# Robot vacuum and mop

**Who and why**
- For people in flats with hard floors, short rugs and pets, who want clean floors without doing the work.
- Sold under our household brand and built for us under contract.

**What it must do**
- Clean floors by itself, right along the walls, without pet hair jamming it.
- Suction of 1,000 Pa; holds 750 ml of dirt.
- Runs 80 minutes on a charge, at 0.25 m/s or more.
- Crosses door sills of 15 mm.
- Turns back at furniture without marking it, and never falls down stairs.
- The owner empties it and cleans its filters without tools.
- Mopping comes from a water tank with a cloth and a small pump, which is a separate project. The robot must carry and power it.

**Limits**
- Passes under furniture with 90 mm of clearance.
- Body no more than 360 mm across, soft sweeping parts not counted.
- No more than 3 kg.

**Must work with**
- Our charging dock: two contacts 83 mm apart under the robot's nose, and a 38 kHz infrared beacon.
- Our adapter: 19 V, 0.6 A, plug 5.5 x 2.1 mm.

**Rules**
- IEC 60335-2-2 for household vacuum cleaners, including its fire tests round the battery.

**Volume, cost and making**
- 150,000 a year.
- A cheap product for its class: after cleaning, cost decides.
- The maker is a plastics moulder with its own assembly lines. Its moulds open straight, with straight slides and no collapsing cores. Assembly is by hand, with at most five kinds of screw.

---

## What the floor asks for

I take 2.7 kg, or 26.5 N, as the working weight. Three cases size the drive and the battery:

- **Rug:** rolling resistance of about 0.15 x 26.5 = 4 N, or 0.07 N m at each 66 mm wheel.
- **Sill:** a wheel of radius 33 mm meets a 15 mm edge 27.7 mm ahead of its axle. With half the weight on it, it needs 13.2 x 27.7 = 0.37 N m.
- **Energy:** blower 18 W, wheels 5 W, brushes 2.5 W and electronics 1 W make about 26.5 W. Over 80 minutes that is 35 Wh.

## Choices that fix the layout

| Question | Chosen | Rejected, and why |
|---|---|---|
| Pick-up | Bare suction mouth, fed by two side brushes | A driven roller winds up hair. At some 10 W more, the 49 Wh pack lasts 81 minutes, with nothing over for ageing |
| Mop | Tank takes the dustbin's bay | A second bay would come out of a dirt room that has little to spare |
| Blower | Inside the bin | In the chassis it needs a second air joint that opens at every emptying |
| Battery | Four 18650 cells as a 37 x 37 x 70 block | A flat row is 74 mm long, 82 with its pocket; caster and mouth leave 74 |
| Wheels | Sprung arms | Fixed wheels hang in the air when the belly rests on a sill |

## Packing 88 mm of height

The underside lies 10 mm above the floor. The battery fills 12 to 49 mm, the main board lies over it at 54, the key board at 73, and the top plate ends at 83.5. The keys reach 85 and the bumper's crown 88, so a low sofa strikes the bumper before the robot can wedge itself underneath.

## Dirt and air

Each brush turns 94 mm from the centre line and reaches 83 mm. It sweeps from 11 to 177 mm, which is 13 mm past the body's side. I estimate 0.15 N of drag on each of three tufts at 70 mm, or 0.03 N m; the motor and its 31:1 gears give 0.045.

The mouth is 88 x 12 mm, 4 mm above the floor. It floats on two posts, 2 mm down and 5 mm up, on its own rollers, and a 30° skid lifts it over rugs. Air then passes a rubber flap, the dirt room, mesh, sponge, pleated filter and blower. It leaves through 15 slots with 1,650 mm² of area, against 1,100 in the mouth.

The bin's front is a door that carries the mouth. It swings up and frees a window of 132 x 48 mm for tipping.

## Wheels that reach down

A 12 V motor (5,600 rpm, 3 mN m) lies on the arm's pivot, so its lead hardly moves. Three spur stages give 61:1. That is 92 rpm, run at 80 for 0.28 m/s, and 3 x 61 x 0.73 = 0.13 N m rated, with 0.5 at peak. Both exceed the cases above. At peak the last gear carries 500/18 = 28 N, about 18 MPa at the root of its teeth. Half the robot's weight puts 13.2 x 28/16 = 23 N on the outer axle bush, or 1 MPa.

The arm is 56.2 mm long and drops 26°, or 25 mm. A spring of about 12 N pulls on a lug 31.2 mm above the pivot and presses the tyre down with 6.7 N. I estimate 9 N of robot on each wheel, so on flat floor the arm rests on its upper stop. A switch reports a dropped wheel.

## A bumper that feels its sides

The bumper spans the front half and moves back 3.5 mm on two springs. Two pegs sit in V-notches with 45° flanks, so it also gives 1.75 mm sideways and centres itself. Two switches face 45° outward and tell left from right. Seven infrared pairs look ahead through its window, and four look down for stairs.

## Power and leads

The pack holds 14.4 x 3.4 = 49 Wh. The charger, fed by jack or dock, gives the pack 0.5 A, so a full charge takes some 7 hours. Two brass plates under the nose sit 83 mm apart. Two infrared receivers look forward for the beacon, and one sits behind each side insert.

Two sprung contacts in the bay feed the blower, or the tank's pump. A folded flat cable, 137 mm long, lets the top be plugged in before it is lowered.

## Pieces

At 150,000 a year nearly everything pays for a mould. Most walls have 0.6° of draft.

| Pieces | Material | Process and what it asks |
|---|---|---|
| Chassis, battery hatch | PC-ABS V0 | Injection moulded; flame-retardant round the battery |
| Top shell, bottom cover, bumper and strip, sensor band, wheel housings, gear cases and lids, wheel hubs, mouth | ABS | Injection moulded; bumper with three slides for its sensor openings |
| Key set, key ring, latch button | ABS | Injection moulded, then painted or chrome-plated |
| Bin body, top and doors, inserts, bumper and display windows, lenses | PC | Injection moulded; bin body with two slides, for slots and front |
| Gears, brush cases and lids, latch bar, caster fork, rollers | Acetal, PA6 | Injection moulded; the two plastics alternate along each gear train |
| Filter frame, board cover | PP | Injection moulded |
| Motor pinions | Brass | Turned and hobbed |
| Axles; caster stem | Steel | Turned and ground; cold-headed |
| Top plate | Acrylic | Laser-cut from 3 mm sheet, with no gate mark on show |
| Tyres; brush hubs | TPE; TPU | Moulded over the hub; moulded and drilled |
| Bumper rubber | EPDM | Compression moulded to its curve |
| Contacts, charging plates | Phosphor bronze, brass | Stamped, nickel-plated |
| Seals, pads, sponge, flap, blade, mesh | Foam, felt, EPDM, fabric | Die-cut |
| Springs | Spring steel | Coiled |
| Circuit boards | FR4 | Etched and populated |

Bought: motors, blower, battery and its plug, display, switches, jack, fine filter, tufts, bushes, pins, washers, an O-ring and screws.

## Building and opening it

Charging plates, stair sensors and rear receivers go into the chassis first. Caster, brush drives and wheel arms are built aside and follow, then the wheel housings, main board, sensor band and inserts. The top goes on with six screws from below. The bumper slides on from the front and its strip locks it. Bottom cover, battery, hatch and brushes follow, then the top plate is bonded on. The bin is built aside and slides in from the rear.

The owner presses the latch 4 mm and pulls the bin out to the rear. Dirt door and filter door open by hand, and the mesh frame and the fine filter have fins to lift them by. The battery lies behind two screws.

## Against the brief

| Target | Verdict |
|---|---|
| 1,000 Pa | Blower rated so, with nothing over for what flap, filters and seals lose. To be tested at the mouth; the blower must be stronger by that loss |
| 750 ml | Met by calculation: 558 ml under the filters, 66 over the side ledges and 150 round the filter well make 774. Screw bosses take 8 of them, the well behind the door's tongue 4, and laps, fan pan and door lip 6, which leaves 756. With filters, deck and bumper 7 mm lower, a plan of 156 cm² would lose 109 ml and miss the target |
| 80 minutes | To be tested: 49/26.5 = 111 minutes with a new pack, and 3.4 Ah / 2.07 A = 1.64 h, or 99 minutes, if all motors draw their full working current throughout. With a fifth of the capacity lost, that is 79, a minute short; if the measured current is no lower, the pack needs cells of 3.5 Ah, which would then give 81. Cells of 2.6 Ah cost less and charge sooner, but would last only 75 minutes at that current even when new |
| 0.25 m/s | Met, 0.28 |
| 15 mm sills | To be tested: torque and the bumper's 16.6 mm lip suffice, grip on the edge is open. With both wheels on it, they need a friction coefficient of 27.7/18 = 1.5, more than plain rubber gives, so the tread's blocks must hook the edge. If they slip, it takes deeper blocks or larger wheels |
| Along walls | Reach met, 13 mm past the side; pick-up to be tested |
| Pet hair | To be tested |
| Furniture | To be tested |
| Stairs | **Missed:** the front stair sensors look only 14 mm ahead of the caster, so it may roll over the edge before the wheels stop. From 0.28 m/s I estimate 19 mm: 6 in the 20 ms before the wheels brake, and 13 at 3 m/s². Before release, these two must look farther ahead of the caster than the robot needs to stop, which the model does not have yet. To be worked out are the stopping distance, by trial, and room in the nose, which the caster's pocket, the bumper's springs and the sensor band's posts now fill |
| No tools for bin and filters | Met |
| Water tank | Bay and contacts provided; to be tested with the tank |
| 90 mm; 360 mm; 3 kg | Height and width met: 88; 327. The 2.7 kg is assumed; the weight is still to be summed from all pieces and leads |
| Dock, adapter | Contact spacing and plug met; charging takes 16.8 x 0.5 = 8.4 W, before losses, of the adapter's 11.4; docking to be tested |
| IEC 60335-2-2 | To be tested |
| Straight slides; five screw kinds | Met; four kinds |
| Low cost | Not costed |

Trade-offs I accept:

- Without a roller, rugs come less clean than hard floor. This stays open: pick-up on short rugs must be measured, and the buyer asked whether it is enough.
- With the blower inside, the bin must not be rinsed under a tap.
- Hair behind a side brush takes a screwdriver. If it jams there in the pet hair test, the brush must be made to pull off by hand.
- A blow on the bumper's flank needs more force than one from ahead.

design.py (build123d, millimetres) builds the pieces and their assembly, and ends with product, the parts list, where each made piece names the folder of its shop programs. Its other words: bodies: what moves as one, the first standing still; joins: how the copies of a body hold; joints: a tree, each at 0 in the pose drawn; stops: copies that meet at the end of a range; couples: gears, screws, belts and cables; followers: pushed along until they touch; rolls: how it runs on the floor; springs: their two ends; cables: drawn only; order: each copy with the way it comes from, and how far; show: about six seconds of the product at work; along: threaded on before the wire is fixed; limbs: a latch, tab or flap that bends as part of its piece; yearly: how many are made in a year; spec: the ratings, loads, sizes and flows of such a product; drives: what moves each axis. Part 1 of 4:

FILE: design.py
"""Round robot vacuum and mop with its dustbin fitted. It drives toward -x; its right side is +y."""

import functools
import math

from build123d import *


# Mouldings and screws
DRAFT = 0.6
WALL = 3
THIN = 2
SHUT_OFF = 4  # the lean of an edge along which cavity and core shut on each other
PILOT, CLEAR, BOSS_D, HEAD_ROOM = 2.3, 3.3, 6.4, 6.6  # tapping screw 2.9
PC_PILOT = 2.55  # the same screw in the bin's polycarbonate
SMALL_PILOT, SMALL_CLEAR, SMALL_BOSS_D, SMALL_HEAD_ROOM = 1.7, 2.5, 4.6, 4.9  # tapping screw 2.2
PIN_D, PIN_SEAT, PIN_RUN = 2, 1.97, 2.15
BOARD_T = 1.6
SWITCH_T, SWITCH_PEG = 5.8, 1.9  # microswitches stand on two pegs

# Body
BODY_R = 158
FRONT_R = 148.5
UNDER_Z, FLOOR_Z, FLOOR_TOP, RIM_Z = 10, 14, 17, 21
DECK_Z, PLATE_Z, SHELL_TOP, TOP_Z = 78, 80.5, 83, 83.5
DECK_R, PLATE_R = 142, 147.5
FLANK_X = 7
FRONT_WALL_Z, SIDE_WALL_Z, SIDE_WALL_X = 44, 76.9, -26
TOWERS, TOWER_Z = [(-124, 34), (-29, 76), (68, 106)], 58
COVER_SCREWS = [(-108, 21.5), (-66, 63), (-39, 22), (51, 120), (80, 95)]
COVER_R, COVER_X, COVER_T, COVER_LIP = 145, -29, 2.5, 0.6
COVER_PEG_X, COVER_PEG_D = -37, 4.4  # the stub of the chassis's sprue locates the cover
INSERT_ANGLE, INSERT_W, INSERT_TOP = 60, 64, 46
JACK_U, ROCKER_U, PANEL_Z, PANEL_R = -6.5, 14, 34.5, 150.5
PANEL_FLOOR, PANEL_BEVEL = (-13.5, 23.5, 28, 41), (-17.5, 29.5, 22.8, 43.8)  # the recess at its floor and at the skin

# Controls
DISPLAY_X, DISPLAY_L, DISPLAY_W = -104, 69, 24
LCD_L, LCD_W = 56, 21
SMALL_KEY_X, SMALL_KEY_PITCH, SMALL_KEY_L, SMALL_KEY_W = -79, 21, 16, 6.5
START_X, START_D, MODE_X, MODE_D = -59, 27, -29, 21
RING_D, RING_FRONT = 35, -70.5
WINDOW_GATE, RING_GATE = (DISPLAY_X, DISPLAY_L / 2 - 2.5), (START_X, RING_D / 2 - 1.6)  # on their undersides
KEY_GAP, KEY_TOP, KEY_ARM_Z = 0.3, 85, 77
KEY_FRAME, KEY_ROOT_Y = (-91, -20, 35), 22  # front, rear, half width
KEY_BOARD_TOP, KEY_BOARD = 74.3, (-118, -6, 41)  # front, rear, half width
KEY_SCREWS = [(-104, 36), (-68, 32), (-24, 32)]
KEY_SWITCH_H = 1.5
SMALL_KEYS = [(SMALL_KEY_X, k * SMALL_KEY_PITCH) for k in (-1, 0, 1)]

# Bumper; its angles count from straight ahead
BUMPER_R, BUMPER_Z, BUMPER_TOP, BUMPER_TRAVEL = 162.5, 22, 88, 3.5
LEDGE_R, LEDGE_Z, LEDGE_TOP = 146, 77.2, 79.6
BUMPER_END_X = -3
BUMPER_GATE_R, BUMPER_GATE_T, BUMPER_GATE_W = 160.5, 1.3, 4  # under the rim
WINDOW_R, WINDOW_Z, WINDOW_TOP, WINDOW_T, WINDOW_SPAN = 163.5, 37.5, 62.5, 2.2, 88.7
RUBBER_R, RUBBER_Z, RUBBER_TOP, RUBBER_T, RUBBER_SPAN = 165, 27.5, 35, 3.5, 82
STRIP_SCREWS, STRIP_SCREW_R, STRIP_POST_Z = (38, 57.5, 80), 155.6, 52
STRIP_FLANGE_Z, STRIP_RAMP = 17.2, 15  # its underside leads sills of 15 mm under the chassis
PEG_ANGLE, PEG_R, PEG_D, PEG_SIDEWAYS, LUG_REACH = 70, 153.6, 4, BUMPER_TRAVEL / 2, 157  # a blow on the flank moves the pegs so far sideways, and as far back
BUMPER_SPRING_Y, BUMPER_SPRING_Z, BUMPER_SPRING_X, BUMPER_SPRING_L, BUMPER_SPRING_D = 40, 37, -135, 18, 6
BUMP_ANGLE, BUMP_FACING, BUMP_R, BUMP_Z, PUSHER_OUT = 30.5, 45, 145, 34, 8.4  # each switch faces between front and flank

# Sensors
EYE_PITCH, EYE_R, EYE_Z, EYE_SPACING = 23, 138.5, 45, 13
EYES = [k * EYE_PITCH for k in range(-3, 4)]
CLIFFS, CLIFF_Z = [k * EYE_PITCH for k in (-3, -1, 1, 3)], 24
LENS_D, LENS_WEDGE = 4.9, 38  # the wedge turns lamp and receiver inward by 24 degrees: their beams cross on the floor
SENSOR_L, SENSOR_W, SENSOR_SCREW_X = 20, 12, 2.5
HOMING_AT, HOMING_Z, RECEIVER_SCREW_X = (-133, 17), 41, 1.5  # a pair of receivers for the dock's beacon
REAR_RECEIVERS, REAR_RECEIVER_R, REAR_RECEIVER_Z = (-120, 129), 142.5, 26  # two more, behind the inserts, for dock and remote control
BAND_POSTS, BAND_POST_R, BAND_Z, BAND_SPAN = (11.5, 56), 138, 65.5, 74.5

# Battery, charging plates and main board
BATTERY_X, BATTERY_W, BATTERY_L, BATTERY_Z = -76, 37, 70, 12
POCKET_TOP, POCKET_ROOF, PAD_T = 50.7, 52.5, 2.5
PLUG_BAY, BATTERY_PLUG = 26, (7, 25, 10.6)  # half width of the bay; size of the mated pair
LEAD_WAY_W = 12  # the battery's lead leaves the pocket with its plugs on
HATCH, HATCH_SCREW = (-98, -45, 49), (BATTERY_X, 43.5)  # front, rear, half width
CHARGE_X, CHARGE_Y, CHARGE_L, CHARGE_W, CHARGE_T, CHARGE_TAB = -109.5, 41.5, 18, 16, 0.4, 5
MAIN_BOARD, MAIN_BOARD_CUT, MAIN_BOARD_Z = (-106, -14, 60), 18, 54  # front, rear, half width
MAIN_SCREWS = [(-74, 52), (-32, 52)]
SHIELD, SHIELD_TOP = (-92, -27, 45), 63.4  # front, rear, half width
BUZZER_AT = (-84, -37.5)
SOCKET_PEG, SOCKET_PEG_D = (MAIN_BOARD[1] - 4.7, 0), 3  # of the battery's Micro-Fit 3.0 socket
PLUGS = {  # on the main board's edges: the middle of each mouth, and the angle toward which it opens
    "battery": (MAIN_BOARD[1], 0, 0), "panel": (MAIN_BOARD[1], 41, 0), "keys": (MAIN_BOARD[1], -22, 0), "blower": (MAIN_BOARD[1], -44, 0),
    "left rear": (MAIN_BOARD[1], -54, 0), "right rear": (MAIN_BOARD[1], 54, 0),
    "left sensors": (MAIN_BOARD[0], -16, 180), "right sensors": (MAIN_BOARD[0], 12, 180), "plates": (MAIN_BOARD[0], 34, 180),
    "left wheel": (-47, -MAIN_BOARD[2], -90), "left brush": (-62, -MAIN_BOARD[2], -90), "right wheel": (-47, MAIN_BOARD[2], 90), "right brush": (-62, MAIN_BOARD[2], 90),
}

# Caster
CASTER_X, CASTER_TRAIL, CASTER_D, CASTER_W, FORK_D = -121, 5, 18, 13, 34
CASTER_SEAT, CASTER_BOSS_TOP, STEM_D, STEM_Z, STEM_L = 27, 38, 4, 20, 21
STEM_BORE, STEM_LEAD, STEM_LEAD_ANGLE = STEM_D + 0.2, 0.7, 30  # a cone at each end of the bore leads the stem's O-ring in

# Gears: (module, teeth of the pinion, teeth of the wheel) for each stage
WHEEL_STAGES = [(0.5, 10, 44), (0.6, 13, 52), (0.8, 13, 45)]
BRUSH_STAGES = [(0.5, 10, 56), (0.5, 10, 56)]
GATE_ROOM = 0.4  # at the end of a hub that bears the gate's nib
SHIFT, BACKLASH, PRESSURE_ANGLE = 0.4, 0.06, 20
BRUSH_LONG_TIP = 0.1  # the brush's wheel has longer teeth and all the backlash: the contact ratio stays over 1.25 with the bearings' play
WHEEL_CENTRES = [sum(m * (a + b) / 2 for m, a, b in WHEEL_STAGES[:k]) for k in range(4)]
BRUSH_CENTRES = [sum(m * (a + b) / 2 for m, a, b in BRUSH_STAGES[:k]) for k in range(3)]
PINION_Z, PINION_L, PINION_BORE = 2.2, 4, 2  # pressed onto the shaft's knurl, with its far end backed up
MOTOR_SHAFT, MOTOR_KNURL, MOTOR_BOSS, MOTOR_SCREW_Y, MOTOR_THREAD = 2, 2.09, 6.4, 8.5, 3.8

# Wheel modules; lengths along the axle count outward from the motor's face
WHEEL_D, WHEEL_W, AXLE_X, TRACK = 66, 18, 8, 250
AXLE_Z = WHEEL_D / 2
ARM_L, ARM_Y, ARM_DROP = WHEEL_CENTRES[3], 97, 26
PIVOT_X = AXLE_X - ARM_L
ARM_FRONT_R, ARM_REAR_R, CASE_H = 15.5, 22.2, 14
COLLAR_D, COLLAR_L, TRUNNION_D = 29.6, 8, 8
LUG_H, LUG_W, LUG_T, LUG_EYE = 34.5, 8, 3.6, 31.2
CASE_SCREWS = [(-11.5, 0), *[(x, side * y) for x, y in ((18.5, 15), (ARM_L + 16.6, 16.6)) for side in (-1, 1)]]
WHEEL_MOTOR_D, WHEEL_MOTOR_L = 24.4, 30.8
AXLE_D, AXLE_FROM, AXLE_TO, AXLE_FLAT, AXLE_FLAT_FROM, AXLE_KNURL = 5.96, -4, 32, 2.2, 21, (3, 13)
BUSH_BORE, BUSH_D, BUSH_L, BUSH_SEAT = 6, 10, 4, 9.98
HUB_D, TREAD_BLOCKS, TREAD_DEPTH = 57, 24, 1.8
WHEEL_MID = TRACK / 2 - ARM_Y
HOUSING_FRONT, HOUSING_STEP, HOUSING_REAR = -66.7, -33, 45.5
HOUSING_IN, HOUSING_MID, HOUSING_OUT, HOUSING_TOP = 90, 119.4, 137.8, 69.5
HOUSING_ROOF = AXLE_Z + ARM_REAR_R + THIN
HOUSING_FEET, HOUSING_FOOT_Z = [(-62.4, 123.2), (-12, 85.6), (49.7, 106)], 24
SPRING_X, SPRING_POST_D, WHEEL_SPRING_D = 38.5, 4.8, 7
STUD_W, STUD_FROM, STUD_H = 3, 28, 9.5  # on the lug; it reaches the drop switch when the wheel is 2 degrees short of its stop
DROP_SWITCH = (-29.3, ARM_Y + 12.4)

# Side brushes
BRUSH_X, BRUSH_Y, BRUSH_TURN, BRUSH_REACH = -86, 94, 258, 83
BRUSH_POSE = {-1: -8, 1: -10}
BRUSH_CASE_R, BRUSH_TAIL_R, BRUSH_CASE_Z, BRUSH_LID_Z, BRUSH_T, BRUSH_EAR_Y = 17.3, 13.2, 16.7, 27.2, 1.8, 21.3
BRUSH_MOTOR_D, BRUSH_MOTOR_L = 32, 19.5
BRUSH_SHAFT, BRUSH_SQUARE, BRUSH_NECK_Z, BRUSH_POST_Z = 6, 4.2, 13.4, 7.6
BRUSH_HUB_D, TUFT_D, TUFT_Z, TUFT_SLOPE, TUFT_FROM, SLEEVE_END = 22, 3, 10.3, 15, 14, 24

# Bin
BIN_X, BIN_HALF, BIN_WING, WING_X, BIN_FOOT, BIN_FOOT_WING = 10, 86, 111, (94, 107), 72.6, 97.5
FOOT_X, BIN_STEP = (106, 120), RIM_Z + 0.1
BIN_RIM, BIN_WALL, BIN_TOP_T, BIN_LIP_Z, BIN_LIP_R = 72, 2.4, 1.8, 82.5, 155.3
BIN_DECK = BIN_RIM + BIN_TOP_T
BAY_GAP, BAY_WALL = 0.4, 2.8
SLOT_Z, SLOT_PITCH, SLOT_H, SLOT_ROWS, SLOT_SPANS = 28, 4.7, 2.8, 5, [(-63, -22.5), (-18.5, 18.5), (22.5, 63)]
BIN_FACE = 14.9  # the tub's front, behind the dirt door
BIN_SCREWS = [(20.5, 80.5), (111, 96), (134.5, 66.5)]
PARTITION_X, PARTITION_Y, FAN_ROOM = 135, 65, (67, -19.5)
BLOWER_AT, BLOWER_D, BLOWER_Z, BLOWER_TOP, BLOWER_EYE, BLOWER_SEAT_T = (100, -51.5), 60, 45, 62.5, 28, 3
FILTER, FILTER_Z, FAN_PAN, FAN_PAN_Z = (46, 124, -14, 68), 56, (72, 124, -70), 67
FILTER_EDGE, FILTER_GRIP, MESH_T, FRAME_T, SPONGE_T, CARTRIDGE_T = 2, 30, 0.5, 1.5, 5, 6
CARTRIDGE_Z = FILTER_Z + MESH_T + FRAME_T + SPONGE_T
DOOR, DOOR_Z, DOOR_TOP = (38, 131, 76), 75.8, 77.5  # front, rear, half width
DOOR_PIN, DOOR_RUNNER_PITCH = (35, 75.8), 35
DOOR_PIN_D, DOOR_PIN_SEAT, DOOR_PIN_RUN, DOOR_PIN_L, HINGE_BLOCK = 1.5, 1.5, 1.6, 10, 6.3  # only the knurl bites, in the block
CLIP_X, CLIP_Y, CLIP_Z, CLIP_CATCH_Y = (137, 143), 47.2, 64, 52.5  # the filter door's two clips
DIRT_X, DIRT_HALF, DIRT_PIN, DIRT_BAR_D = 10.4, 72, (12.5, 75.5), 4.2
DIRT_WINDOW, DIRT_LIP = (66, 15.6, 64), 9  # half width, sill, head
TONGUE_W, TONGUE_T, TONGUE_CATCH, TONGUE_TIP, NIB_W = 20, 1.6, 30, 36, 8
INLET_W, INLET_Z, INLET_TOP = 80, 22, 32.5
LATCH_X, LATCH_W, LATCH_CORNER, LATCH_SKIRT_Z, LATCH_NOTCH_Z, LATCH_TRAVEL = 135.5, 54, 8, 68.5, 61, 4
LATCH_BAR_X, LATCH_HOOK_Y, LATCH_POST_Y, LATCH_SCREW, LATCH_SEAT_Z, LATCH_TUBE_Z = 141.5, 38, 20, (143, 9), 39, 52
LATCH_STOP_Y = 44.5
CONTACT_U, CONTACT_W, CONTACT_T, LEAF_T, CONTACT_Z, CONTACT_SCREW = (9, 20), 5.5, 0.3, 0.5, 47, 10

# Suction mouth
MOUTH_FRONT, MOUTH_REAR, MOUTH_HALF, HOOD_HALF, MOUTH_Z, MOUTH_DECK, MOUTH_TOP = -22, 7, 70, 46, 4, 12, 36
MOUTH_T, MOUTH_THROAT, SKID_ANGLE, SKID_T, SKID_HALF = 1.8, -9, 30, 2.1, 64  # the skid follows the tyres' fronts
MOUTH_POST, MOUTH_POST_D, MOUTH_POST_Z, MOUTH_EAR_Z, MOUTH_GUIDE_Z = (-0.5, 54), 6, 8, 27, 22
MOUTH_ROLLER, MOUTH_ROLLER_D, MOUTH_ROLLER_W = (-2, 65), 9, 5
MOUTH_DROP, MOUTH_RISE = 2, 5
TUNNEL_TOP = 42.5

SIDES = (-1, 1)  # left, right
CUT, KEEP = Mode.SUBTRACT, Mode.INTERSECT
UP = (Align.CENTER, Align.CENTER, Align.MIN)


def slope(height, angle=DRAFT):
    return height * math.tan(math.radians(angle))


def polar(r, angle):
    return r * math.cos(math.radians(angle)), r * math.sin(math.radians(angle))


def ahead(r, angle):
    """The point at r from the middle, so many degrees to the right of straight ahead."""
    return polar(r, 180 - angle)


def facing(angle, r=0, z=0):
    """The place whose x looks outward, so many degrees to the right of straight ahead."""
    return Rot(0, 0, 180 - angle) * Pos(r, 0, z)


def pairs(points):
    return [(x, side * y) for x, y in points for side in SIDES]


def symmetric(points):
    """A whole outline from its right half, given from front to rear."""
    return [(x, -y) for x, y in points] + points[::-1]


def outline(points, r=0):
    with BuildSketch() as sketch:
        if sum(a[0] * b[1] - a[1] * b[0] for a, b in zip(points, points[1:] + points[:1])) < 0:
            points = points[::-1]
        Polygon(*points, align=None)
        if r:
            fillet(sketch.vertices(), r)
    return sketch.sketch


def softened(profile, corners, r):
    """An outline that is rounded at these of its corners."""
    with BuildSketch() as sketch:
        add(outline(profile) if isinstance(profile, list) else profile)
        fillet([v for v in sketch.vertices() if any(math.dist((v.X, v.Y), corner) < 0.01 for corner in corners)], r)
    return sketch.sketch


def oblong(x0, x1, y0, y1, r=0):
    return outline([(x0, y0), (x1, y0), (x1, y1), (x0, y1)], r)


def discs(points, d):
    with BuildSketch() as sketch:
        with Locations(*points):
            Circle(d / 2)
    return sketch.sketch


def disc(r, x=0, y=0):
    return discs([(x, y)], 2 * r)


def stadium(length, width, x=0, y=0, turn=0):
    with BuildSketch() as sketch:
        with Locations((x, y)):
            SlotOverall(length, width, rotation=turn)
    return sketch.sketch


def teardrop(r0, r1, length):
    """Two circles on x, at 0 and at length, and their tangents."""
    lean = 90 + math.degrees(math.asin((r1 - r0) / length))
    (ax, ay), (bx, by) = polar(r0, lean), polar(r1, lean)
    with BuildSketch() as sketch:
        with BuildLine():
            ThreePointArc((ax, ay), (-r0, 0), (ax, -ay))
            Line((ax, -ay), (length + bx, -by))
            ThreePointArc((length + bx, -by), (length + r1, 0), (length + bx, by))
            Line((length + bx, by), (ax, ay))
        make_face()
    return sketch.sketch


def drafted(sketch, z0, z1, draft=DRAFT):
    """The sketch extruded from z0 to z1, narrower at z1 by its draft (wider, if that is negative)."""
    solids = []
    for face in sketch.faces():
        solid = Solid.extrude(face.moved(Location((0, 0, z0))), (0, 0, z1 - z0))
        if draft:
            sides = [side for side in solid.faces() if abs(side.normal_at().Z) < 0.5]
            solid = solid.draft(sides, Plane((0, 0, z0), z_dir=(0, 0, z1 - z0)), draft)
        solids.append(solid)
    return solids


def straight(sketch, z0, z1):
    return drafted(sketch, z0, z1, 0)


def across(sketch, y0, y1, draft=0):
    """A sketch in x and z, extruded from y0 to y1."""
    return [Plane.XZ * solid for solid in drafted(sketch, -y0, -y1, draft)]


def along(sketch, x0, x1, draft=0):
    """A sketch in y and z, extruded from x0 to x1."""
    return [Plane.YZ * solid for solid in drafted(sketch, x0, x1, draft)]


def swept(profile, start=0, arc=360):
    """A section in r and z, revolved about z."""
    section = (outline(profile) if isinstance(profile, list) else profile).face()
    return Solid.revolve(Rot(0, 0, start) * (Plane.XZ * section), arc, Axis.Z)


def placed(places, solids):
    return [place * solid for place in places for solid in solids]


def level(edge, z):
    return all(abs((edge @ t).Z - z) < 0.001 for t in (0, 0.5, 1))


def upright(edge):
    return abs((edge % 0.5).Z) > 0.9


def rounded(solids, z, r):
    """The solids with their edges at that height rounded."""
    return [solid.fillet(r, [edge for edge in solid.edges() if level(edge, z)]) for solid in solids]


def inside_corners(part, where=lambda edge: True, widest=121):
    """The edges, of those that where picks, along which two faces meet in a notch of that angle or less."""
    faces, corners = {}, []
    for face in part.faces():
        for edge in face.edges():
            faces.setdefault(edge, []).append((face, edge))
    for edge, sides in faces.items():
        if len(sides) == 2 and where(edge):
            a, b = (face.normal_at(edge @ 0.5) for face, _ in sides)
            if a.get_angle(b) > 180 - widest and a.cross(b).dot(sides[0][1] % 0.5) < 0:
                corners.append(edge)
    return corners


def screw_posts(points, top):
    """Bosses on the chassis floor for screws from above: the posts, and their pilots and cores."""
    hollows = drafted(discs(points, PILOT), top, top - 10)
    if top > FLOOR_TOP + 10:
        hollows += drafted(discs(points, 3.4), top - 11.5, FLOOR_Z, -DRAFT)
    return drafted(discs(points, BOSS_D), top, FLOOR_TOP, -DRAFT), hollows


# Skin


def latch_outline(gap):
    with BuildSketch() as sketch:
        add(oblong(LATCH_X - gap, BODY_R + 20, -LATCH_W / 2 - gap, LATCH_W / 2 + gap, LATCH_CORNER + gap))
    return sketch.sketch


def key_outlines(gap):
    with BuildSketch() as sketch:
        with Locations(*SMALL_KEYS):
            SlotOverall(SMALL_KEY_L + 2 * gap, SMALL_KEY_W + 2 * gap, rotation=90)
        add(disc(START_D / 2 + gap, START_X))
        add(disc(MODE_D / 2 + gap, MODE_X))
    return sketch.sketch


def ring_outline(gap):
    return disc(RING_D / 2 + gap, START_X) & oblong(RING_FRONT - gap, 0, -RING_D, RING_D)


def plate_outline():
    with BuildSketch() as sketch:
        Circle(PLATE_R)
        add(latch_outline(0.8), mode=CUT)
        add(stadium(DISPLAY_L + 0.2, DISPLAY_W + 0.2, DISPLAY_X, turn=90), mode=CUT)
        add(key_outlines(KEY_GAP + 0.1), mode=CUT)
        add(ring_outline(0.15), mode=CUT)
    return sketch.sketch


def make_top_plate():
    with BuildPart() as plate:
        extrude(Plane.XY.offset(PLATE_Z) * plate_outline(), TOP_Z - PLATE_Z, dir=(0, 0, 1))
    return plate.part


def make_display_window():
    with BuildPart() as window:
        add(straight(stadium(DISPLAY_L, DISPLAY_W, DISPLAY_X, turn=90), PLATE_Z, TOP_Z))
    return window.part


def make_key_ring():
    with BuildPart() as ring:
        inner, outer = START_D / 2 + KEY_GAP, RING_D / 2
        add(Pos(START_X, 0) * swept([(inner, PLATE_Z), (outer, PLATE_Z), (outer - 0.05, TOP_Z + 0.1), (outer - 0.6, TOP_Z + 0.5), (inner + 0.05, TOP_Z + 0.1)]))
        add(drafted(oblong(RING_FRONT, 0, -RING_D, RING_D), PLATE_Z, KEY_TOP), mode=KEEP)
    return ring.part


def make_key_set():
    """Five caps on thin arms in one frame, which the key board holds against the deck."""
    front, rear, half = KEY_FRAME
    collars = pairs(KEY_SCREWS[1:])
    frame = oblong(front, rear, -half, half, 3) - oblong(front + 3, rear + 1, 3 - half, half - 3, 1) + oblong(START_X - 4, MODE_X + 0.5, KEY_ROOT_Y, half - 2)
    with BuildPart() as keys:
        with BuildSketch(Plane.XY.offset(KEY_ARM_Z)):
            add(frame)
            add(discs(collars, 8))
            for x, y in SMALL_KEYS:
                for side in SIDES:
                    add(oblong(front + 1, x, y + side * 3.5 - 0.8, y + side * 3.5 + 0.8))
            for x in (START_X - 2, START_X + 6, MODE_X - 6, MODE_X - 1.5):
                add(oblong(x - 1, x + 1, 0, KEY_ROOT_Y + 1))
        extrude(amount=DECK_Z - KEY_ARM_Z)
        add(drafted(key_outlines(0), KEY_ARM_Z, KEY_TOP, 1.2))
        add(drafted(frame, KEY_ARM_Z, KEY_ARM_Z - 0.8, 3))
        chamfer(keys.edges().group_by(Axis.Z)[-1], 0.5)
        add(rounded(drafted(key_outlines(-1.3), KEY_ARM_Z, KEY_TOP - 1.5, 1.2), KEY_TOP - 1.5, 0.7), mode=CUT)
        stem_z = KEY_BOARD_TOP + KEY_SWITCH_H + 0.3
        add(drafted(discs([(START_X, 0), (MODE_X, 0)], 2.2), stem_z, KEY_TOP - 1, -DRAFT))
        for x, y in SMALL_KEYS:
            add(drafted(oblong(x - SMALL_KEY_W / 2 + 0.6, x + SMALL_KEY_W / 2 - 0.6, y - 0.6, y + 0.6), KEY_ARM_Z, KEY_TOP - 1, -DRAFT))
            add(straight(oblong(x - 1.2, x + 1.2, y - 0.6, y + 0.6), stem_z, KEY_ARM_Z))
        add(straight(discs(collars, 8), KEY_BOARD_TOP, KEY_ARM_Z))
        add(straight(discs(collars, SMALL_BOSS_D + 0.5), KEY_BOARD_TOP, DECK_Z), mode=CUT)
    return keys.part


def make_top_shell():
    part_z, foot = DECK_Z + 1.4, slope(DECK_Z + 1.4 - RIM_Z)
    rim_top = [(BODY_R - 0.05, SHELL_TOP), (152, SHELL_TOP)]
    flank = [(BODY_R - foot, RIM_Z), (BODY_R, part_z), *rim_top, (150.4, PLATE_Z), (0, PLATE_Z),
             (0, DECK_Z), (151.6, DECK_Z), (152.6, part_z), (154.9, part_z), (154.9 + foot, RIM_Z)]
    with BuildPart() as shell:
        add(swept(softened(softened(flank, rim_top, 2), [(154.9, part_z)], 1.2), -90, 180))
        add(drafted(oblong(-9, FLANK_X, -170, 170), part_z, 0, -DRAFT) + drafted(oblong(-9, FLANK_X, -170, 170), part_z, 90, -DRAFT), mode=CUT)
        add(straight(disc(DECK_R) & oblong(-170, FLANK_X + 2, -170, 170), DECK_Z, PLATE_Z))
        for side in SIDES:  # the flanks' ends turn inward
            add(drafted(oblong(FLANK_X + 0.01, FLANK_X + 2.9, side * 150.6, side * 156.5), part_z, RIM_Z))
        bay = oblong(100, 170, -BIN_WING - 0.5, BIN_WING + 0.5)
        add(straight(bay - disc(BIN_LIP_R - 0.5), DECK_Z - 1, 90), mode=CUT)
        add(drafted(bay, DECK_Z, 0, -DRAFT) + straight(bay - disc(153), DECK_Z, part_z), mode=CUT)
        for side in SIDES:  # notches for the inserts, and a rib behind each
            place = [Rot(0, 0, side * INSERT_ANGLE)]
            add(placed(place, drafted(oblong(145, 170, -INSERT_W / 2, INSERT_W / 2), INSERT_TOP, 0, -DRAFT)), mode=CUT)
            add(placed(place, drafted(oblong(147, 152.9, -0.7, 0.7), INSERT_TOP + 0.5, DECK_Z + 1, -DRAFT)))
        add(straight(latch_outline(0.8), DECK_Z - 1, 90), mode=CUT)
        for y in (-LATCH_HOOK_Y, LATCH_HOOK_Y):  # catches for the latch
            add(straight(oblong(LATCH_BAR_X - 5, LATCH_BAR_X - 0.3, y - 5, y + 5, 0.5), DECK_Z, PLATE_Z), mode=CUT)
            add(across(outline([(LATCH_BAR_X + 1, DECK_Z), (LATCH_BAR_X + 6, part_z), (LATCH_BAR_X + 6, DECK_Z)]), y - 5, y + 5), mode=CUT)  # lead-in of 16 degrees
            add(straight(oblong(LATCH_BAR_X + 6, 160, y - 5, y + 5), DECK_Z, part_z), mode=CUT)
        add(straight(key_outlines(KEY_GAP), DECK_Z, PLATE_Z), mode=CUT)
        add(drafted(discs([WINDOW_GATE, RING_GATE], 2.6), PLATE_Z, PLATE_Z - 0.7, 10), mode=CUT)  # pockets for the gate marks under window and ring
        add(straight(oblong(DISPLAY_X - LCD_W / 2 - 0.3, DISPLAY_X + LCD_W / 2 + 0.3, -LCD_L / 2 - 0.3, LCD_L / 2 + 0.3, 0.5), DECK_Z, PLATE_Z), mode=CUT)
        for side in SIDES:  # ribs under the deck
            add(drafted(oblong(-114, 3, side * 66, side * 67.5) + oblong(1.5, 3, 0, side * 86) + oblong(-86, -84.5, side * 66, side * 98) + oblong(-50, -48.5, side * 66, side * 88), DECK_Z, DECK_Z - 4))
        for x, y in pairs([DROP_SWITCH]):  # ribs that keep the drop switches on their pegs
            add(drafted(oblong(x - 3, x - 1.5, y - 5, y + 5), DECK_Z, HOUSING_ROOF + SWITCH_T + 0.15))
        add(drafted(discs(pairs(TOWERS), BOSS_D), TOWER_Z, DECK_Z, -DRAFT))
        add(drafted(discs(pairs(TOWERS), PILOT), TOWER_Z, DECK_Z), mode=CUT)
        add(drafted(discs(pairs(KEY_SCREWS), SMALL_BOSS_D), KEY_BOARD_TOP, DECK_Z, -DRAFT))
        add(drafted(discs(pairs(KEY_SCREWS), SMALL_PILOT), KEY_BOARD_TOP, PLATE_Z - 0.8), mode=CUT)
    return shell.part


def band_section(r, thick, z0, z1):
    """The section of a band round the bumper, drafted both ways from its middle."""
    mid, lean = (z0 + z1) / 2, slope((z1 - z0) / 2)
    return [(r - thick + lean, z0), (r - lean, z0), (r, mid), (r - lean, z1), (r - thick + lean, z1), (r - thick, mid)]


def strip_screw_points():
    return pairs([ahead(STRIP_SCREW_R, angle) for angle in STRIP_SCREWS])


def eye_openings(angles, turn):
    """The openings in front of the obstacle sensors, as the slide that moves along turn forms them."""
    openings = []
    for angle in angles:
        y0, y1 = (160 * math.sin(math.radians(turn - angle + way * 4.2)) for way in SIDES)
        openings += placed([facing(turn)], along(oblong(y0, y1, EYE_Z - 3, EYE_Z + 11, 2), 90, 170))
    return openings


def bump_place(side):
    """A bump switch's place: x is the way that its lever faces."""
    return facing(side * BUMP_ANGLE, BUMP_R) * Rot(0, 0, side * (BUMP_ANGLE - BUMP_FACING))


def lug_outlines():
    """The chassis's lugs over the strip's flange."""
    return [Rot(0, 0, 180 - side * angle) * oblong(FRONT_R - 2, reach, -half, half, 1) for angle, reach, half in ((8, 155, 6), (PEG_ANGLE + 0.6, LUG_REACH, 10)) for side in SIDES]


BUMPER_PARTING = LEDGE_Z + 1.2
BUMPER_SLIDES = {-90: EYES[:1], 0: EYES[1:-1], 90: EYES[-1:]}


def bumper_end(side, inner, outer, rear):
    """The plan of an end of the bumper, rounded at its outer corner."""
    corners = [(BUMPER_END_X - 0.9, side * inner), (BUMPER_END_X - 0.9, side * outer), (rear, side * outer), (rear, side * inner)]
    return softened(corners, corners[2:3], 1.8)


def bumper_return(side, inner):
    """An end of the bumper, with the radius by which it runs into the wall."""
    root = (BUMPER_END_X - 0.9, side * 159.3)
    return softened(bumper_end(side, inner, 160.9, 0) + oblong(BUMPER_END_X - 4, BUMPER_END_X, root[1], side * 160.9), [root], 1.1)


def bumper_room():
    """All that lies inside the bumper's wall."""
    return swept([(0, BUMPER_Z), (159.3 + slope(BUMPER_PARTING - BUMPER_Z), BUMPER_Z), (159.3, BUMPER_PARTING), (0, BUMPER_PARTING)])


def make_bumper():
    part_z, foot = BUMPER_PARTING, slope(BUMPER_PARTING - BUMPER_Z)
    crown = [(BUMPER_R - 0.05, BUMPER_TOP - 6.6), (158.2, BUMPER_TOP), (153, BUMPER_TOP), (152.8, LEDGE_TOP)]
    hollow = [(155.2, BUMPER_TOP - 2.6), (156.9, BUMPER_TOP - 2.6)]
    section = [(BUMPER_R - foot, BUMPER_Z), (BUMPER_R, part_z), *crown, (LEDGE_R, LEDGE_TOP), (LEDGE_R, LEDGE_Z), (155, LEDGE_Z), *hollow, (159.25, BUMPER_TOP - 6.6), (159.3, part_z), (159.3 + foot, BUMPER_Z)]
    behind = oblong(BUMPER_END_X, 9, -170, 170)
    with BuildPart() as bumper:
        add(swept(softened(softened(section, crown, 1.8), hollow, 1), 90, 180))
        add(drafted(behind, part_z, 0, -DRAFT) + drafted(behind, part_z, 90, -DRAFT), mode=CUT)
        for side in SIDES:  # the ends step in and turn inward
            add(drafted(bumper_return(side, 152.5), part_z, BUMPER_Z))
            end = [(152.9, part_z), (160.9, part_z), (160.8, BUMPER_TOP - 5.5), (157.6, BUMPER_TOP - 0.4), (153, BUMPER_TOP - 0.4)]
            end = [(side * y, z) for y, z in end]
            add(drafted(bumper_return(side, 150), part_z, BUMPER_TOP)[0] & along(softened(end, end[2:], 1.8), -9, 9)[0])
            add(straight(oblong(BUMPER_END_X - 0.9, 0, side * LEDGE_R, side * 155), LEDGE_Z, LEDGE_TOP))
        add(swept(band_section(WINDOW_R, WINDOW_T, WINDOW_Z, WINDOW_TOP), 180 - WINDOW_SPAN - 1, 2 * WINDOW_SPAN + 2), mode=CUT)
        add(swept(band_section(RUBBER_R, RUBBER_T, RUBBER_Z, RUBBER_TOP), 90, 180) & straight(oblong(-170, ahead(BUMPER_R - 2, RUBBER_SPAN)[0], -170, 170), 0, 90)[0], mode=CUT)
        for turn, angles in BUMPER_SLIDES.items():
            add(eye_openings(angles, turn), mode=CUT)
        for side in SIDES:  # each homing receiver sees its own side, and both see straight ahead
            add(placed([facing(0)], along(oblong(side * (HOMING_AT[1] - 2.5), side * (HOMING_AT[1] + 13), EYE_Z - 3, EYE_Z + 11, 2), 90, 170)), mode=CUT)
        # Posts for the strip, pushers for the switches and seats for the springs hang from the crown
        root, seat_x = BUMPER_TOP - 2, BUMPER_SPRING_X - BUMPER_SPRING_L
        posts = [facing(side * angle) for angle in STRIP_SCREWS for side in SIDES]
        hanging = placed(posts, drafted(disc(SMALL_BOSS_D / 2, STRIP_SCREW_R) + oblong(STRIP_SCREW_R, 161, -0.7, 0.7), STRIP_POST_Z, root, -DRAFT))
        for side in SIDES:
            pusher = oblong(PUSHER_OUT, PUSHER_OUT + 1.2, -side * 2, -side * 6.4) + oblong(PUSHER_OUT, 20, -side * 3.6, -side * 4.8)
            hanging += placed([bump_place(side)], drafted(pusher, BUMP_Z + 0.5, root, -DRAFT))
        for y in (-BUMPER_SPRING_Y, BUMPER_SPRING_Y):
            seat = oblong(seat_x - 5, seat_x + 2.5, y - 5, y + 5) - oblong(seat_x, 0, y - 3.8, y + 3.8)
            hanging += drafted(seat, BUMPER_SPRING_Z - 3.5, root, -DRAFT)
        within = swept([(0, 0), (160.4, 0), (160.4, BUMPER_TOP - 6), (157.2, root - 0.2), (154, root - 0.2), (154, LEDGE_Z + 0.5), (0, LEDGE_Z + 0.5)])
        add([solid & within for solid in hanging])
        add(drafted(discs(strip_screw_points(), SMALL_PILOT), STRIP_POST_Z, STRIP_POST_Z + 17), mode=CUT)
    return bumper.part


def make_bumper_window():
    with BuildPart() as window:
        add(swept(band_section(WINDOW_R, WINDOW_T, WINDOW_Z + 0.1, WINDOW_TOP - 0.1), 90, 180))
        ends, mid = oblong(ahead(WINDOW_R, WINDOW_SPAN)[0], 9, -170, 170), (WINDOW_Z + WINDOW_TOP) / 2
        add(drafted(ends, mid, 0, -DRAFT) + drafted(ends, mid, 90, -DRAFT), mode=CUT)
    return window.part


def make_bumper_rubber():
    with BuildPart() as rubber:
        with BuildSketch(Plane.XZ.rotated((0, 0, 180 - RUBBER_SPAN))) as section:
            add(outline(band_section(RUBBER_R, RUBBER_T, RUBBER_Z, RUBBER_TOP)))
            fillet([v for v in section.vertices() if RUBBER_R - 1 < v.X < RUBBER_R - 0.01], 1)
        revolve(axis=Axis.Z, revolution_arc=2 * RUBBER_SPAN)
    return rubber.part


def make_bumper_strip():
    outer, points, inner = BUMPER_R - 0.4, strip_screw_points(), FRONT_R + BUMPER_TRAVEL + 0.5
    root = (159.8, STRIP_FLANGE_Z)
    section = [(144, FLOOR_Z), (outer, FLOOR_Z), (outer, STRIP_FLANGE_Z), (outer - 0.1, BUMPER_Z), (159.9, BUMPER_Z), root, (144, STRIP_FLANGE_Z)]
    with BuildPart() as strip:
        add(swept(softened(section, [root], 0.8), 90, 180))
        add(drafted(oblong(BUMPER_END_X - 0.5, 9, -170, 170), STRIP_FLANGE_Z, 30, -DRAFT) + straight(oblong(BUMPER_END_X - 0.5, 9, -170, 170), 0, STRIP_FLANGE_Z), mode=CUT)
        for side in SIDES:
            end = bumper_end(side, 152.9, 160.5, -0.5)
            add(drafted(end, STRIP_FLANGE_Z, BUMPER_Z) + straight(end, FLOOR_Z, STRIP_FLANGE_Z))
        add(drafted(discs(points, 7.1), STRIP_POST_Z, STRIP_FLANGE_Z, -DRAFT) + straight(discs(points, 7.1 + 2 * slope(STRIP_POST_Z - STRIP_FLANGE_Z)), FLOOR_Z, STRIP_FLANGE_Z))
        add(straight(disc(FRONT_R + PEG_SIDEWAYS + 0.25, -PEG_SIDEWAYS), 0, 30), mode=CUT)  # room to move back and sideways
        add(placed([facing(side * angle) for angle in STRIP_SCREWS for side in SIDES], drafted(oblong(STRIP_SCREW_R, 160.5, -3.3, 3.3), STRIP_FLANGE_Z, BUMPER_Z - 0.2)))
        half = BUMPER_GATE_W / 2 + 1
        add(straight(oblong(-BUMPER_GATE_R - BUMPER_GATE_T / 2 - 0.2, -150, -half, half, 0.5), BUMPER_Z - 0.8, BUMPER_Z), mode=CUT)  # takes the mark of the bumper's gate
        add(swept([(inner, FLOOR_Z), (170, FLOOR_Z), (170, FLOOR_Z + slope(170 - inner, STRIP_RAMP))]), mode=CUT)
        add(drafted(discs(points, SMALL_HEAD_ROOM - 0.2), STRIP_POST_Z - 1.5, FLOOR_Z, -DRAFT), mode=CUT)
        add(straight(discs(points, SMALL_CLEAR), STRIP_POST_Z - 2, STRIP_POST_Z), mode=CUT)
        add(drafted(discs(pairs([ahead(PEG_R, PEG_ANGLE)]), PEG_D), STRIP_FLANGE_Z, RIM_Z))
    return strip.part


def barrel(r):
    """The body's cylinder in an insert's frame: z outward, y up."""
    return across(disc(r), 0, 90)[0]


def insert_blank():
    with BuildPart() as insert:
        add(straight(oblong(-INSERT_W / 2 + 0.1, INSERT_W / 2 - 0.1, RIM_Z + 0.1, INSERT_TOP - 0.1), 140, 170))
        add(barrel(BODY_R - 0.45), mode=KEEP)
        flange = straight(oblong(-INSERT_W / 2 - 2.5, INSERT_W / 2 + 2.5, FLOOR_TOP + 0.2, INSERT_TOP + 3), 140, 170)[0]
        add(flange & barrel(154.9))
        add(barrel(153.1), mode=CUT)
        add(straight(oblong(-INSERT_W / 2 + 2, INSERT_W / 2 - 2, RIM_Z + 2, INSERT_TOP - 2, 1), 140, 170)[0] & barrel(155.4), mode=CUT)
    return insert.part


def make_left_insert():
    with BuildPart() as insert:
        add(insert_blank())
    return insert.part


def panel_recess(grow):
    """The bevelled recess for jack and rocker."""
    faces = [Pos(0, 0, z) * oblong(u0 - grow, u1 + grow, v0 - grow, v1 + grow).face() for (u0, u1, v0, v1), z in ((PANEL_FLOOR, PANEL_R - 1.4 * grow), (PANEL_BEVEL, BODY_R - 0.4))]
    return Solid.make_loft([face.outer_wire() for face in faces], ruled=True)


def make_right_insert():
    with BuildPart() as insert:
        add(insert_blank())
        add(panel_recess(1.3) & barrel(156.5))
        add(panel_recess(0), mode=CUT)
        add(straight(oblong(ROCKER_U - 6.75, ROCKER_U + 6.75, PANEL_Z - 4.25, PANEL_Z + 4.25), 140, 160), mode=CUT)  # rocker cut-out 13.5 x 8.5
        add(straight(oblong(JACK_U - 4.6, JACK_U + 4.6, PANEL_Z - 4.6, PANEL_Z + 4.6), 140, 160), mode=CUT)
    return insert.part


def make_rocker_housing():
    with BuildPart() as housing:
        add(drafted(oblong(-7.5, 7.5, -5.25, 5.25, 1), 0, 1.5, 10))
        add(straight(oblong(-6.6, 6.6, -4.1, 4.1), -10.5, 0))
        for side in SIDES:  # snap wedges
            add(across(outline([(side * 6.55, -1.75), (side * 7.3, -1.85), (side * 6.55, -6.8)]), -1.9, 1.9))
        add(straight(oblong(-5.6, 5.6, -3.4, 3.4), -4, 2), mode=CUT)
        add(across(disc(0.65, 0, 0.75), -3.85, 3.85), mode=CUT)
        with Locations((0, 0, -13.5), (5, 0, -13.5)):
            Box(0.8, 2.8, 6)
    return housing.part


def make_rocker():
    with BuildPart() as rocker:
        add(across(outline([(0, 1.8), (5.4, 3.9), (4.9, -1), (-4.9, -1), (-5.3, 1.8)]), -3.25, 3.25))
        add(across(disc(0.6, 0, 0.75), -3.8, 3.8))
    return rocker.part


def make_jack():
    with BuildPart() as jack:
        add(drafted(oblong(-6, 6, -5.25, 5.25, 0.6), 0, 1.5, 10))
        add(straight(oblong(-4.5, 4.5, -4.5, 4.5), -11, 0))
        for side in SIDES:  # snap wedges
            add(across(outline([(side * 4.4, -1.75), (side * 5.15, -1.85), (side * 4.4, -6.8)]), -1.9, 1.9))
        add(straight(disc(3) - disc(1), -8, 1.5), mode=CUT)  # takes a 5.5 x 2.1 plug
        add(straight(disc(1), 0, 1.5), mode=CUT)
        with Locations((0, -2.5, -12.5), (0, 2.5, -12.5)):
            Box(2.2, 0.4, 3)
    return jack.part


# Chassis and what is fixed to it


def bin_outline(gap=0, front=BIN_X):
    """The bin's sides and wings, before the body's circle trims them."""
    wing = [(WING_X[0] - 0.58 * gap, BIN_HALF + gap), (WING_X[1] - 0.58 * gap, BIN_WING + gap)]
    return outline(symmetric([(front - gap, BIN_HALF + gap), *wing, (170, BIN_WING + gap)]))


def foot_outline(gap=0):
    """The part of the bin that hangs between the rails."""
    return outline(symmetric([(BIN_X - gap, BIN_FOOT + gap), (FOOT_X[0] - 0.58 * gap, BIN_FOOT + gap), (FOOT_X[1] - 0.58 * gap, BIN_FOOT_WING + gap), (170, BIN_FOOT_WING + gap)]))


def tunnel_outline(grow=0, rear=BIN_X + 2):
    return outline(symmetric([(MOUTH_FRONT - 1.5 - grow, SKID_HALF + 1.5 + 0.5 * grow), (MOUTH_FRONT + 5 - 0.5 * grow, BIN_FOOT + BAY_GAP + grow), (rear, BIN_FOOT + BAY_GAP + grow)]))


def tunnel_body():
    return drafted(tunnel_outline(WALL, BIN_X - 1.5), FLOOR_TOP, TUNNEL_TOP + WALL)


def pocket_outline(grow):
    """The battery's pocket, with a bay for its plug."""
    x0, x1, half = BATTERY_X - BATTERY_W / 2 - 0.8 - grow, BATTERY_X + BATTERY_W / 2 + 0.8 + grow, BATTERY_L / 2 + 0.9 + grow
    return outline(symmetric([(x0, half), (x1, half), (x1, PLUG_BAY + grow), (x1 + 8, PLUG_BAY + grow)]), 1.6)


def wing_place():
    """The left wing of the bin, where its contacts sit: x along the wing, y into the bin."""
    return Pos(WING_X[0], -BIN_HALF) * Rot(0, 0, -math.degrees(math.atan2(BIN_WING - BIN_HALF, WING_X[1] - WING_X[0])))


def brush_place(side):
    return Pos(BRUSH_X, side * BRUSH_Y) * Rot(0, 0, side * BRUSH_TURN)


def plan_points(places, points):
    return [tuple((place * Pos(x, y)).position)[:2] for place in places for x, y in points]


def brush_ears():
    return pairs([(BRUSH_CENTRES[1], BRUSH_EAR_Y)])

def contact_screws():
    return plan_points([wing_place()], [(u, -CONTACT_SCREW) for u in CONTACT_U])


def saddle(d, width, y0, y1):
    """The lower half of a bearing for the arm's pivot."""
    top = AXLE_Z - 0.26 * d
    return drafted(oblong(PIVOT_X - width / 2, PIVOT_X + width / 2, y0, y1), FLOOR_TOP, top)[0] - across(disc(d / 2, PIVOT_X, AXLE_Z), y0, y1)


def make_chassis():
    rear_half = oblong(FLANK_X, 170, -170, 170)
    plan = disc(FRONT_R) + (disc(BODY_R - 0.4) & rear_half)
    bay, towers, root = foot_outline(BAY_GAP), pairs(TOWERS), 1
    with BuildPart() as chassis:
        add(drafted(plan, FLOOR_TOP, FLOOR_Z, 25))
        add(swept([(COVER_R + 0.5, FLOOR_Z), (FRONT_R, FLOOR_Z), (FRONT_R, FLOOR_Z + 1.1)], 90, 180), mode=CUT)  # lead-in for sills
        add(straight((disc(COVER_R + 0.2) - disc(COVER_R - 3.7)) & cover_outline(-0.2), FLOOR_Z, FLOOR_Z + COVER_LIP), mode=CUT)  # takes the cover's rim
        rim, lean = BODY_R - 2.6, slope(RIM_Z - FLOOR_TOP)
        inside_rim = softened([(0, FLOOR_TOP), (rim, FLOOR_TOP), (rim + lean, RIM_Z), (0, RIM_Z)], [(rim, FLOOR_TOP)], root)
        add([part - swept(inside_rim) for part in drafted((plan - bay) & rear_half, FLOOR_TOP, RIM_Z)])
        # Front wall, low under the sensors
        wall = disc(FRONT_R) - disc(FRONT_R - 3.1)
        add(drafted(wall & oblong(-170, 36, -170, 170), FLOOR_TOP, SIDE_WALL_Z))
        add(drafted(oblong(-170, SIDE_WALL_X, -170, 170), FRONT_WALL_Z, 90, -DRAFT), mode=CUT)
        # The bay: walls, rails and the tunnel over the mouth
        add(drafted((bin_outline(BAY_GAP + BAY_WALL) - bin_outline(BAY_GAP)) & disc(152.8), FLOOR_TOP, DECK_Z - 0.2))
        add(drafted((foot_outline(BAY_GAP + THIN) - bay) & disc(BODY_R - 1.5) & rear_half, FLOOR_TOP, RIM_Z))
        add(tunnel_body())
        add(drafted(tunnel_outline(), FLOOR_Z, TUNNEL_TOP) + straight(bay, FLOOR_Z, FLOOR_TOP), mode=CUT)
        # Pockets for battery and caster, and towers for the shell's screws
        add(drafted(pocket_outline(WALL), FLOOR_TOP, POCKET_ROOF))
        add(drafted(pocket_outline(0), FLOOR_Z, POCKET_TOP), mode=CUT)
        add(drafted(disc(FORK_D / 2 + 3.6, CASTER_X), FLOOR_TOP, CASTER_SEAT + WALL) + drafted(disc(4.3, CASTER_X), CASTER_SEAT + WALL, CASTER_BOSS_TOP))
        add(drafted(disc(FORK_D / 2 + 1.3, CASTER_X), FLOOR_Z, CASTER_SEAT), mode=CUT)
        add(drafted(discs(towers, 10.4), TOWER_Z + 1, FLOOR_TOP, -DRAFT))
        for side in SIDES:  # stiffening ribs
            add(drafted(oblong(BATTERY_X + BATTERY_W / 2 + 1.5, MOUTH_FRONT - 3, side * 31.6, side * 34), FLOOR_TOP, TUNNEL_TOP) + drafted(oblong(56.6, 59.2, side * 87.5, side * 112), FLOOR_TOP, 52))
        fillet(inside_corners(chassis.part, lambda edge: (not upright(edge) or edge.length > 20) and (edge @ 0.5).Z > FLOOR_TOP - 0.1 and not level(edge, RIM_Z) and math.hypot(*tuple(edge @ 0.5)[:2]) < FRONT_R - 2), root)
        add(drafted(bay, RIM_Z - 0.7, RIM_Z, -45)[0] & straight(oblong(BIN_X + 2, 170, -170, 170), 0, 90)[0], mode=CUT)  # the rails clear the bin's fillet
        add(placed([wing_place() * Pos(u, 0) for u in CONTACT_U], drafted(oblong(-CONTACT_W / 2 - 0.6, CONTACT_W / 2 + 0.6, -5, 1), CONTACT_Z - 1, 90, -DRAFT)), mode=CUT)
        add(drafted(oblong(BATTERY_X + BATTERY_W / 2 + 4, BATTERY_X + BATTERY_W / 2 + 14, -LEAD_WAY_W / 2, LEAD_WAY_W / 2), POCKET_TOP - 6, 60, -3), mode=CUT)  # way out for the battery's lead
        add(drafted(discs(pairs([(BATTERY_X - 17, 22)]), 2.6), POCKET_ROOF, MAIN_BOARD_Z))
        bore = disc(STEM_BORE / 2, CASTER_X)
        add(straight(bore, CASTER_SEAT, CASTER_BOSS_TOP), mode=CUT)
        add(drafted(bore, CASTER_SEAT + STEM_LEAD, CASTER_SEAT, -STEM_LEAD_ANGLE) + drafted(bore, CASTER_BOSS_TOP - STEM_LEAD, CASTER_BOSS_TOP, -STEM_LEAD_ANGLE), mode=CUT)
        for side in SIDES:  # the rim's ends, and ribs behind the inserts
            add(drafted(oblong(FLANK_X, FLANK_X + 2.2, side * 147, side * 156), FLOOR_TOP, RIM_Z))
        add(placed([Rot(0, 0, side * (INSERT_ANGLE + way * 9)) for side in SIDES for way in SIDES], drafted(oblong(146, 152.9, -0.9, 0.9), FLOOR_TOP, RIM_Z + 2)))
        # Lugs that hold the bumper down. Two have V-notches in which its pegs move back, or sideways along flanks of 45 degrees that centre it again
        for lug in lug_outlines():
            add(straight(lug, STRIP_FLANGE_Z + 0.3, STRIP_FLANGE_Z + 0.3 + WALL))
        for side in SIDES:
            tip = PEG_SIDEWAYS + 0.75
            path = outline([(x, side * y) for x, y in ((tip, 8), (tip, tip), (0, 0), (PEG_SIDEWAYS, -PEG_SIDEWAYS), (BUMPER_TRAVEL, 0), (BUMPER_TRAVEL, 8))])
            add(straight(Pos(*ahead(PEG_R, side * PEG_ANGLE)) * offset(path, PEG_D / 2 + 0.02, mode=Mode.PRIVATE), FLOOR_TOP, RIM_Z), mode=CUT)
        # Cradles for the bumper's springs, and posts for its switches
        for y in (-BUMPER_SPRING_Y, BUMPER_SPRING_Y):
            room = oblong(-160, BUMPER_SPRING_X - 0.2, y - 3.2, y + 3.2)
            add(drafted((oblong(-160, BUMPER_SPRING_X + 2, y - 5.4, y + 5.4) - room) & disc(FRONT_R - 1), FLOOR_TOP, BUMPER_SPRING_Z + 4))
            add(drafted(oblong(-160, BUMPER_SPRING_X - 1, y - 3.4, y + 3.4), BUMPER_SPRING_Z - BUMPER_SPRING_D / 2 - 0.2, 50, -DRAFT), mode=CUT)
        switches = [bump_place(side) for side in SIDES]
        add(placed(switches, drafted(oblong(-6, 9, -7.2, 7.2), BUMP_Z, 50, -DRAFT)), mode=CUT)
        pegs = plan_points(switches, pairs([(0, 3.25)]))
        add(drafted(discs(pegs, 3.2), BUMP_Z, FLOOR_TOP, -DRAFT) + straight(discs(pegs, SWITCH_PEG), BUMP_Z, BUMP_Z + 3))
        # Openings and saddles for the wheel arms
        for side in SIDES:
            add(straight(wheel_opening(side), FLOOR_Z, FLOOR_TOP), mode=CUT)
            add(saddle(COLLAR_D + 0.3, COLLAR_D - 0.8, side * (HOUSING_IN - 0.6), side * (HOUSING_IN + 2.1)))
            add(saddle(TRUNNION_D + 0.3, TRUNNION_D + 0.1, side * (HOUSING_MID - 2.2), side * (HOUSING_MID + 0.6)))
        # Low ribs
        for side in SIDES:
            add(drafted(oblong(53, 76, side * 124, side * 125.6), FLOOR_TOP, 23))
            add(drafted(oblong(-50, -48.4, side * (PLUG_BAY + 1.5), side * 44) + oblong(-30, -28.4, 0, side * 33), FLOOR_TOP, 20))
        # Holes for the brushes, and keyed ones for the cliff lenses
        add(straight(discs(pairs([(BRUSH_X, BRUSH_Y)]), BRUSH_SHAFT + 4.3), FLOOR_Z, FLOOR_TOP), mode=CUT)
        add(placed([brush_place(side) for side in SIDES], straight(brush_outline(-0.2), BRUSH_CASE_Z - 0.2, FLOOR_TOP + root)), mode=CUT)
        cliffs = [facing(angle, EYE_R) for angle in CLIFFS]
        add(placed(lens_places(), straight(lens_outline(0.05), FLOOR_Z, FLOOR_TOP)), mode=CUT)
        add(placed(cliffs, drafted(oblong(-1.5, FRONT_R - EYE_R - 2, -0.6, 0.6), CLIFF_Z, FLOOR_TOP, -DRAFT)))  # baffles between lamp and receiver
        # Cups, open above, in which the charging plates are fixed and wired
        add(drafted(plate_pedestals(0), FLOOR_Z, UNDER_Z, 3))
        add(drafted(plate_pedestals(-1.8), FLOOR_TOP, UNDER_Z + COVER_T, 1), mode=CUT)
        for x, y in pairs([(CHARGE_X, CHARGE_Y)]):
            for way in SIDES:
                add(straight(oblong(x - CHARGE_TAB / 2 - 0.2, x + CHARGE_TAB / 2 + 0.2, y + way * (CHARGE_L / 2 - 1.2), y + way * (CHARGE_L / 2 + 0.2)), UNDER_Z, UNDER_Z + COVER_T), mode=CUT)
        # Bosses
        add(drafted(disc(COVER_PEG_D / 2, COVER_PEG_X), UNDER_Z, FLOOR_Z, -1))
        add(drafted(discs(plan_points(cliffs, [(SENSOR_SCREW_X, 0)]), SMALL_BOSS_D), CLIFF_Z, FLOOR_TOP, -DRAFT))
        add(drafted(discs(plan_points(cliffs, [(SENSOR_SCREW_X, 0)]), SMALL_PILOT), CLIFF_Z, FLOOR_TOP), mode=CUT)
        receivers = plan_points(REAR_PLACES, [(RECEIVER_SCREW_X, 0)])
        add(drafted(discs(receivers, SMALL_BOSS_D), REAR_RECEIVER_Z, FLOOR_TOP, -DRAFT) + placed([facing(angle, REAR_RECEIVER_R) for angle in REAR_RECEIVERS], drafted(oblong(-4, 0, -0.6, 0.6), REAR_RECEIVER_Z, FLOOR_TOP, -DRAFT)))
        add(drafted(discs(receivers, SMALL_PILOT), REAR_RECEIVER_Z, FLOOR_TOP), mode=CUT)
        for points, top in ((pairs(MAIN_SCREWS), MAIN_BOARD_Z), (pairs([ahead(BAND_POST_R, angle) for angle in BAND_POSTS]), BAND_Z), (contact_screws(), CONTACT_Z),
                            (plan_points([brush_place(side) for side in SIDES], brush_ears()), BRUSH_LID_Z - BRUSH_T)):
            posts, hollows = screw_posts(points, top)
            add(posts)
            add(hollows, mode=CUT)
        add(drafted(discs(pairs(COVER_SCREWS + [HATCH_SCREW]), BOSS_D), FLOOR_TOP, FLOOR_Z + 10.5))
        add(drafted(discs(pairs(COVER_SCREWS + [HATCH_SCREW]), PILOT), FLOOR_Z, FLOOR_Z + 9), mode=CUT)
        add(drafted(discs(pairs(HOUSING_FEET), BOSS_D), HOUSING_FOOT_Z, FLOOR_TOP, -DRAFT))
        add(drafted(discs(pairs(HOUSING_FEET), PILOT), HOUSING_FOOT_Z, FLOOR_Z + 1.5), mode=CUT)
        add(drafted(discs(towers, HEAD_ROOM), TOWER_Z - THIN, FLOOR_Z, -DRAFT) + straight(discs(towers, CLEAR + 0.6), TOWER_Z - THIN, TOWER_Z), mode=CUT)
        add(straight(discs(towers[:2], BOSS_D + 0.5) + discs(towers[2:], BOSS_D + 1.2), TOWER_Z, TOWER_Z + 1), mode=CUT)  # the front pair locates the shell
    return chassis.part


def screw_wells(points):
    """Cups that sink a screw's head into the underside: the cups, and their hollows."""
    return drafted(discs(points, 10.2), UNDER_Z + THIN, FLOOR_Z), straight(discs(points, HEAD_ROOM), UNDER_Z, FLOOR_Z - 1.5) + straight(discs(points, CLEAR), UNDER_Z, FLOOR_Z)


def cover_outline(inset=0):
    """A horseshoe round the mouth and the bin."""
    inner = [(COVER_X - inset, SKID_HALF + 2 + 0.5 * inset), (MOUTH_FRONT + 1 - 0.5 * inset, BIN_FOOT + 2 + inset), (100 - inset, BIN_FOOT + 2 + inset), (100 - inset, 170), (-170, 170)]
    return outline([(x, -y) for x, y in inner[::-1]] + inner)


def wheel_opening(side, grow=0):
    corners = [(PIVOT_X - 7, HOUSING_IN + 2.3), (HOUSING_REAR - 2.3, HOUSING_IN + 2.3), (HOUSING_REAR - 2.3, HOUSING_OUT - 2.3 + grow), (HOUSING_STEP + 2.3 - grow / 8, HOUSING_OUT - 2.3 + grow),
               (HOUSING_STEP + 2.3 - grow / 8, HOUSING_MID - 3), (PIVOT_X - 7, HOUSING_MID - 3)]
    return outline([(x, side * y) for x, y in corners], 1)


def cover_body():
    """Its ramp runs right up to the chassis, and its rim is sunk there."""
    inside, top = UNDER_Z + COVER_T, FLOOR_Z + COVER_LIP
    sides = drafted(cover_outline(), inside, 0, 5)[0] + straight(cover_outline(), inside, top)[0]
    return swept([(0, UNDER_Z), (COVER_R - 12, UNDER_Z), (COVER_R, FLOOR_Z), (COVER_R, top), (COVER_R - 3.5, top), (COVER_R - 3.5, FLOOR_Z), (0, FLOOR_Z)]) & sides


def plate_pedestals(grow):
    """The chassis's feet for the charging plates, which reach down through the cover."""
    with BuildSketch() as sketch:
        with Locations(*pairs([(CHARGE_X, CHARGE_Y)])):
            RectangleRounded(CHARGE_W + 3 + 2 * grow, CHARGE_L + 4.4 + 2 * grow, 2.5 + grow)
    return sketch.sketch
